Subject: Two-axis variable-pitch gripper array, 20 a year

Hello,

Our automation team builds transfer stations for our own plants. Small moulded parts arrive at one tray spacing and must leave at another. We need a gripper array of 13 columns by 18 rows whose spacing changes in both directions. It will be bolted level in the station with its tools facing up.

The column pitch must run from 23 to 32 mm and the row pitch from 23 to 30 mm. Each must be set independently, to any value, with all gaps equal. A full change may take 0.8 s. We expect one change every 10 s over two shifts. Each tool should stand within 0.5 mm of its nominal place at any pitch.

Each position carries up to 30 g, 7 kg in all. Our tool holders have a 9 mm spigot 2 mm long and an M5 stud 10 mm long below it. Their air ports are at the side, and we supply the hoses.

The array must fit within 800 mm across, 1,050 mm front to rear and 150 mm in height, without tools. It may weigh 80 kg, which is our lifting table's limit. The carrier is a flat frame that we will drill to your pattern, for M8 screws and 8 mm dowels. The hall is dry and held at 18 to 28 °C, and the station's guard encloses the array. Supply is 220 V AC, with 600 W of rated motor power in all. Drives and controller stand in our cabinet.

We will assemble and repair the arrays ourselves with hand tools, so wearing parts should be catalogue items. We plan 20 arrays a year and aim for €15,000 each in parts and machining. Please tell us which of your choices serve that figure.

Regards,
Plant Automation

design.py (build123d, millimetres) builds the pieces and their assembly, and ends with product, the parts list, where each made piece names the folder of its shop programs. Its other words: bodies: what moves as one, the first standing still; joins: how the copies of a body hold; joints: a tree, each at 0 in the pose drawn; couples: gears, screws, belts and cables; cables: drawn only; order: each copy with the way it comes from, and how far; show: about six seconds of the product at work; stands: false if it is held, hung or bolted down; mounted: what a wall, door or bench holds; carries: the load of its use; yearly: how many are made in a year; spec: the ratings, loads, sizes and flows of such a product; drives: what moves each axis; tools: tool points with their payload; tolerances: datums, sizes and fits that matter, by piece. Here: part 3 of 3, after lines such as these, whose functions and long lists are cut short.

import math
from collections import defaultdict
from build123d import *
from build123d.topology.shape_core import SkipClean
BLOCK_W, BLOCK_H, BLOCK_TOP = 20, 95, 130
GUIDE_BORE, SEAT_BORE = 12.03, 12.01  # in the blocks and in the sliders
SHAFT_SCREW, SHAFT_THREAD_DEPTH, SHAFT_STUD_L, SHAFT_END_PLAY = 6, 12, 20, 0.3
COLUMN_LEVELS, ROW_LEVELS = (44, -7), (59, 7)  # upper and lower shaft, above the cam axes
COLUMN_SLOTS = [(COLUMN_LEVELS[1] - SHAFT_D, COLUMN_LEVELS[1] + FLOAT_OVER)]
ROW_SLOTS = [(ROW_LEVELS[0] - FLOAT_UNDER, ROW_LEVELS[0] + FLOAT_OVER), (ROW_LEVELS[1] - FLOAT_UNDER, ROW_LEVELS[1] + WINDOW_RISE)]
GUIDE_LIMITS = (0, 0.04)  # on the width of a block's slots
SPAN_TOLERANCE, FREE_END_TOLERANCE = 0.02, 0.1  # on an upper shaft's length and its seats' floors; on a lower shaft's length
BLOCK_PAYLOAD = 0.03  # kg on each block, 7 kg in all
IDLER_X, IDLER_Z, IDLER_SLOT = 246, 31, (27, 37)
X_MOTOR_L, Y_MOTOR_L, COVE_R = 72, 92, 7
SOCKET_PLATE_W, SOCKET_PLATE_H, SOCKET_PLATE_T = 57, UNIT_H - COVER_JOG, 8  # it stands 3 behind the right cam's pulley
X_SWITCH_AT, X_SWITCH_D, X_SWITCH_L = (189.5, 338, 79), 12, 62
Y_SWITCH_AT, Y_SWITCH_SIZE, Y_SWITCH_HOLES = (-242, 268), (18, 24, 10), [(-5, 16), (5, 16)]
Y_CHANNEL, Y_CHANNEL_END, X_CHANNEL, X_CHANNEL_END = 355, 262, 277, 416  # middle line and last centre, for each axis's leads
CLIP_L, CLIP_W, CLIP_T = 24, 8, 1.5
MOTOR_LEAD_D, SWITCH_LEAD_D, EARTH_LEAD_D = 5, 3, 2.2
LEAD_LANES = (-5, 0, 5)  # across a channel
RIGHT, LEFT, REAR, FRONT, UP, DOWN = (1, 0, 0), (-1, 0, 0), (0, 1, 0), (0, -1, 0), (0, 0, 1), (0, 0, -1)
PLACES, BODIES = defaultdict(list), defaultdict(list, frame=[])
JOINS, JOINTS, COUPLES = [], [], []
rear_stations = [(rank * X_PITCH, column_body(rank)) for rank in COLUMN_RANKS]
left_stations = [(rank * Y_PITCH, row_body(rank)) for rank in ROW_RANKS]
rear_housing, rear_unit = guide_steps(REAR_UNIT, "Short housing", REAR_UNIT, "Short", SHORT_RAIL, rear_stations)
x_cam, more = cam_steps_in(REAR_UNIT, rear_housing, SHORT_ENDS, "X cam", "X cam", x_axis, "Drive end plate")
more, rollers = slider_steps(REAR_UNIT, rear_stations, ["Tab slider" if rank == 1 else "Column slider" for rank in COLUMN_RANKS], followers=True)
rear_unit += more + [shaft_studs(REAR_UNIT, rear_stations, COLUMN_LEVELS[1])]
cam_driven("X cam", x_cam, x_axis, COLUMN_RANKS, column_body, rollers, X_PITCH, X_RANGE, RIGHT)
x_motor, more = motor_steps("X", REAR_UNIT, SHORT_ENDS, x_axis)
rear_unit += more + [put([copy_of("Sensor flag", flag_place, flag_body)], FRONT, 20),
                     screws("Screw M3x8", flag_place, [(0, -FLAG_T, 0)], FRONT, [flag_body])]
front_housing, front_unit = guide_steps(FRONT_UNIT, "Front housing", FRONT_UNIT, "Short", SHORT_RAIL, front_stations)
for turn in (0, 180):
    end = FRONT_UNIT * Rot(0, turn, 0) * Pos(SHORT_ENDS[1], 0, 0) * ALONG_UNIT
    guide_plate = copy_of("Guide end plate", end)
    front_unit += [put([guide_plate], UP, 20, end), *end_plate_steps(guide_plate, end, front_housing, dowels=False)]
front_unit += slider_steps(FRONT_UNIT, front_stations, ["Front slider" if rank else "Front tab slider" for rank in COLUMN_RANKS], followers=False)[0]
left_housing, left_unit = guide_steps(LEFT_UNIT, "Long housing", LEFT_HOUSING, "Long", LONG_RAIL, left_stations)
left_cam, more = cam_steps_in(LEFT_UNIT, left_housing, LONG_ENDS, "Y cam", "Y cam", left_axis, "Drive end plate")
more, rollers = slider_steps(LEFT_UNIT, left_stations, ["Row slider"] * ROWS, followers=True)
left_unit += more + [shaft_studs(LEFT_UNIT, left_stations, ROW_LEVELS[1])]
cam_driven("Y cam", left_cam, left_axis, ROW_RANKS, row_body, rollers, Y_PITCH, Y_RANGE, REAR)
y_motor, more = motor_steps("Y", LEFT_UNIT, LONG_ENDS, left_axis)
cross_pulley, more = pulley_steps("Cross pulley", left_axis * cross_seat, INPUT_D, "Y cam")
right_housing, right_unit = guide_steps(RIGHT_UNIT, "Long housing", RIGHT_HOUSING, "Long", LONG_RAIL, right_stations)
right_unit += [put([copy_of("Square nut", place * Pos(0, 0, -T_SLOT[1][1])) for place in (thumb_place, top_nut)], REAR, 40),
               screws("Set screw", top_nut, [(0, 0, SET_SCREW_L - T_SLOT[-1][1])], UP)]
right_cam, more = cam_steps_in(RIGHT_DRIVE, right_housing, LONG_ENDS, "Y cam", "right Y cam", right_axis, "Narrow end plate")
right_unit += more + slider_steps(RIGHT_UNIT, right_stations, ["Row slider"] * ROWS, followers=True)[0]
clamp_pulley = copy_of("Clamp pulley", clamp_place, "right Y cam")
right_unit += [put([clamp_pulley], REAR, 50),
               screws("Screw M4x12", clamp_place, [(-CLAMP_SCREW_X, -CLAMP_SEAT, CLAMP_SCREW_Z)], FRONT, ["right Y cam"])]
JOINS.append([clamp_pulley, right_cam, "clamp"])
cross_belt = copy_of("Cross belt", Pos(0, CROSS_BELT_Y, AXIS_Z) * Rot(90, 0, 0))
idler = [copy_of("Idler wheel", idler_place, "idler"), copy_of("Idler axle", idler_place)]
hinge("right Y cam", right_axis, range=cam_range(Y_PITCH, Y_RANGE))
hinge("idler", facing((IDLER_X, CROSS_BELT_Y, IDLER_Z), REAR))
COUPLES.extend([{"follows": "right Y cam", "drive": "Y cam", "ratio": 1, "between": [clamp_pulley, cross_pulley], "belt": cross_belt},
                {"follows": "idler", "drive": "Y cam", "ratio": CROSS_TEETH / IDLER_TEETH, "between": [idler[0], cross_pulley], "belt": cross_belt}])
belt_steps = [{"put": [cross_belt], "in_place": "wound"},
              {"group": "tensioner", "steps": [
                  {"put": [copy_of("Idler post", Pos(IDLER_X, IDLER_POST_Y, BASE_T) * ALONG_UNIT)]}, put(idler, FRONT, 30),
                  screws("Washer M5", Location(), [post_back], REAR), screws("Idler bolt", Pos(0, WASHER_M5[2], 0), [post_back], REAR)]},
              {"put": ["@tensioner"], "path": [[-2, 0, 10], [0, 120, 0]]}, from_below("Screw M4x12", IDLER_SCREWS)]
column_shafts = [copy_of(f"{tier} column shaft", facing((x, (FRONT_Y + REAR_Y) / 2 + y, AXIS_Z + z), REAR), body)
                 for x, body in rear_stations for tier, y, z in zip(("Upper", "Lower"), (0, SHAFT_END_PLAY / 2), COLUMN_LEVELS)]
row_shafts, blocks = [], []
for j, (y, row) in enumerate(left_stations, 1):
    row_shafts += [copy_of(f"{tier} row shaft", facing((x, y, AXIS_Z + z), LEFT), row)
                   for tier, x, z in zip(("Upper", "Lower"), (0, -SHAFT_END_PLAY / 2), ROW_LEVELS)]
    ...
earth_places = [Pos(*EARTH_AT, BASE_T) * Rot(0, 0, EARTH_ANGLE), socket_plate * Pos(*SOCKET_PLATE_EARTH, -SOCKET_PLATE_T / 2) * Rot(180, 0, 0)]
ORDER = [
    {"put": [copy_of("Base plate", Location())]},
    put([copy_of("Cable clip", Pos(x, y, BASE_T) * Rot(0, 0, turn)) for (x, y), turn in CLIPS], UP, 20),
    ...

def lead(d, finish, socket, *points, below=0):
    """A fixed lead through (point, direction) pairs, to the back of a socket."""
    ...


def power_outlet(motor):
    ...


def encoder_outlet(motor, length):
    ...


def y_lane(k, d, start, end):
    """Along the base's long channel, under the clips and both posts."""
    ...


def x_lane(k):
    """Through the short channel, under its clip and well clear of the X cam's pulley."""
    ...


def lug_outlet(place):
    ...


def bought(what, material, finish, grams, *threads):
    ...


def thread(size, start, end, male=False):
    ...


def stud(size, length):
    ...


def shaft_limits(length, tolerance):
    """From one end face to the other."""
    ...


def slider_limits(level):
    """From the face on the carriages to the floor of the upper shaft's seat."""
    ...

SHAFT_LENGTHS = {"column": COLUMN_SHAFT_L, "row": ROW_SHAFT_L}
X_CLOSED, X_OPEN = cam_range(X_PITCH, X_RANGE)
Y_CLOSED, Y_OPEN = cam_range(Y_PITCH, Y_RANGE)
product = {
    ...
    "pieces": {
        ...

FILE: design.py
        "Encoder socket": bought("panel connector M12 A-coded, 8 poles, shielded, 30 V 2 A", "brass", "chrome", 14, stud(12, SOCKET_PLATE_T)),
        "Switch socket": bought("panel connector M12 A-coded, 4 poles, 250 V 4 A", "brass", "chrome", 14, stud(12, SOCKET_PLATE_T)),
        "Cable clip": bought(f"flat screw-down cable clip {CLIP_L} x {CLIP_W}", "PA6", "white plastic", 0.3),
        "Earth lug": bought("ring terminal M4 for 1.5 mm2, tinned", "copper", "zinc steel", 0.8),
        "Earth washer": bought("serrated lock washer DIN 6798 A 4.3", "steel", "zinc steel", 0.15),  # its teeth cut the anodising; drawn flat
        "Earth screw": {"bought": "ISO4762 M4x8", "finish": "zinc steel"},
        "Bonding screw": {"bought": "ISO4762 M4x12", "finish": "zinc steel"},
        "Dowel": {"bought": "ISO2338 4x16"},
        "Pull dowel": bought("dowel pin with M4 pulling thread ISO 8735, 6 m6 x 16", "bearing steel 100Cr6", "steel", 2.9),
        "Washer M4": {"bought": "ISO7089 M4"},
        "Cover screw": {"bought": "ISO10642 M3x8", "finish": "blackened steel"},
        "Set screw": {"bought": "ISO4026 M3x4"},
        "Thumb screw": bought("knurled thumb screw M3 x 8, high head", "stainless steel 303", "steel", 9, stud(3, 8)),
        "Spacer": bought("spacer washer 3.2 x 9 x 2", "stainless steel 304", "steel", 0.9),
        "Square nut": bought("square nut DIN 562 M3", "steel", "zinc steel", 0.3, thread(3, (0, 0, 0), (0, 0, -1.8))),
        **{f"Screw {size}": {"bought": f"ISO4762 {size}", "finish": "blackened steel"}
           for size in ("M3x8", "M3x10", "M3x20", "M4x12", "M5x12", "M5x16", "M6x12")},
    },

    # The upper shafts stand side by side between two rails, so any difference in their spans loads the carriages
    "tolerances": {
        **{f"Upper {kind} shaft": shaft_limits(length, SPAN_TOLERANCE) for kind, length in SHAFT_LENGTHS.items()},
        **{f"Lower {kind} shaft": shaft_limits(length - SHAFT_END_PLAY, FREE_END_TOLERANCE) for kind, length in SHAFT_LENGTHS.items()},
        **{f"{kind} slider": slider_limits(COLUMN_LEVELS[0]) for kind in ("Column", "Tab", "Front", "Front tab")},
        "Row slider": slider_limits(ROW_LEVELS[0]),
        "Tool block": {"features": [{"at": (0, 0, high + GUIDE_BORE / 2), "size": GUIDE_LIMITS} for _, high in COLUMN_SLOTS + ROW_SLOTS]},
    },
    "bodies": dict(BODIES),
    "joins": JOINS,
    "joints": JOINTS,
    "couples": COUPLES,
    # Each servo turns its cam through a 2:1 belt, with 3% lost. These are the motors' ratings; the servo drives are set lower:
    #   torque limit 1.1 N m at the X cam and 1.2 at the Y cams; a stroke with 0.2 s ramps takes 0.3 and 0.7
    #   so a blocked innermost column puts 650 N on its follower, and a row 910 N on each of two; a CFS4 bears 920 N
    #   a following error of 2 degrees of the cam trips the drive; every pitch is approached from the closed side
    "drives": [{"joint": "X cam", "by": ["X servo motor-1", "X servo rotor-1"], "rated": 1.24, "peak": 4.2, "speed": 720, "brake": False},
               {"joint": "Y cam", "by": ["Y servo motor-1", "Y servo rotor-1"], "rated": 2.45, "peak": 7.3, "speed": 720, "brake": False}],
    "tools": [{"on": blocks[-1], "at": [rear_stations[-1][0], left_stations[-1][0], BLOCK_TOP], "payload_kg": BLOCK_PAYLOAD}],
    "carries": [{"on": blocks, "newtons": round(len(blocks) * BLOCK_PAYLOAD * 9.81)}],
    # Supplies, both from the host's cabinet
    #   220 V AC behind a 6 A breaker: two servo drives, each with its overload trip; the host's stop button and a switch on each door of its guard take their torque off through a safety relay (STO)
    #   24 V DC, 0.1 A: both home switches; 5 V DC, 0.2 A: each encoder, from its drive
    # Y home switch: controller input 1, 3 x 0.14 mm2, Switch socket-1
    # Y servo: 400 W drive, 2.8 A rated and 8.4 A peak, 4 x 0.5 mm2 with earth, Power socket-1
    # Y encoder: the same drive, three shielded pairs, Encoder socket-1
    # X home switch: controller input 2, 3 x 0.14 mm2, Switch socket-2
    # X servo: 200 W drive, 1.5 A rated and 5.3 A peak, 4 x 0.5 mm2 with earth, Power socket-2
    # X encoder: the same drive, three shielded pairs, Encoder socket-2
    # Earth, 1.5 mm2 each: base plate to the PE pin of Power socket-1, socket plate to that of Power socket-2. Two bonding screws on serrated
    #   washers join the plates, so either plug earths both; the cover is bonded by the thumb screw and its own screw, on seats kept bare
    "cables": [
        lead(SWITCH_LEAD_D, "light grey plastic", 0, ((-239, Y_SWITCH_AT[1] + Y_SWITCH_SIZE[1], 12), REAR), ((-239, 313, 11.6), REAR),
             ((-250, 326, 11.6), (-1, 0.4, 0)), ((-261, 339, 11.6), REAR), ((-250, Y_CHANNEL + LEAD_LANES[0], 11.6), RIGHT),
             *y_lane(0, SWITCH_LEAD_D, -228, IDLER_X), ((270, Y_CHANNEL + LEAD_LANES[0], 14), (1, 0, 0.3))),
        lead(MOTOR_LEAD_D, "black rubber", 1, encoder_outlet(y_motor, Y_MOTOR_L), ((-355, 310, 10), REAR), ((-336, 344, 4), (1, 0.7, 0)),
             *y_lane(1, MOTOR_LEAD_D, -308, 232), ((256, Y_CHANNEL + LEAD_LANES[1], 12.5), (1, 0, 0.2))),
        lead(MOTOR_LEAD_D, "black rubber", 2, power_outlet(y_motor), ((-339, 325, 10), REAR), ((-334, 347, 11), (0.6, 1, 0)),
             *y_lane(2, MOTOR_LEAD_D, -308, 226), ((252, Y_CHANNEL + LEAD_LANES[2], 13), (1, 0, 0.2)), ((274, 382, 20), (0.2, 1, 0.2))),
        lead(SWITCH_LEAD_D, "light grey plastic", 3, ((X_SWITCH_AT[0] + X_SWITCH_L, *X_SWITCH_AT[1:]), RIGHT), ((272, 357, 72), (0.5, 0.6, -0.7))),
        lead(MOTOR_LEAD_D, "black rubber", 4, power_outlet(x_motor), ((242, 471, 10), RIGHT), *x_lane(0), ((272, 398, 30), (0, -1, 1))),
        lead(MOTOR_LEAD_D, "black rubber", 5, encoder_outlet(x_motor, X_MOTOR_L), ((233, 487, 10), RIGHT), *x_lane(1), ((277, 407, 28), (0, -0.2, 1))),
        lead(EARTH_LEAD_D, "green and yellow plastic", 2, lug_outlet(earth_places[0]), below=4),
        lead(EARTH_LEAD_D, "green and yellow plastic", 4, lug_outlet(earth_places[1]), ((283, 390, 67), (-1, 0.2, -0.3)), ((275, 387, 60), (0, -0.4, -1)), below=-4),
    ],
    "order": ORDER,
    "show": [{"move": {"X cam": X_CLOSED, "Y cam": Y_CLOSED}, "seconds": 1},
             {"move": {"X cam": X_OPEN}, "seconds": 1.3},
             {"move": {"Y cam": Y_OPEN}, "seconds": 1.3},
             {"move": {"X cam": X_CLOSED, "Y cam": Y_CLOSED}, "seconds": 1.4},
             {"move": {"X cam": 0, "Y cam": 0}, "seconds": 1}],
    "stands": False,
    "mounted": ["Base plate-1"],  # bolted into a host machine, whose guard shuts in the open belts and the closing gaps
    "spec": {"grams": 71000, "volts": 220, "watts": 600},
}
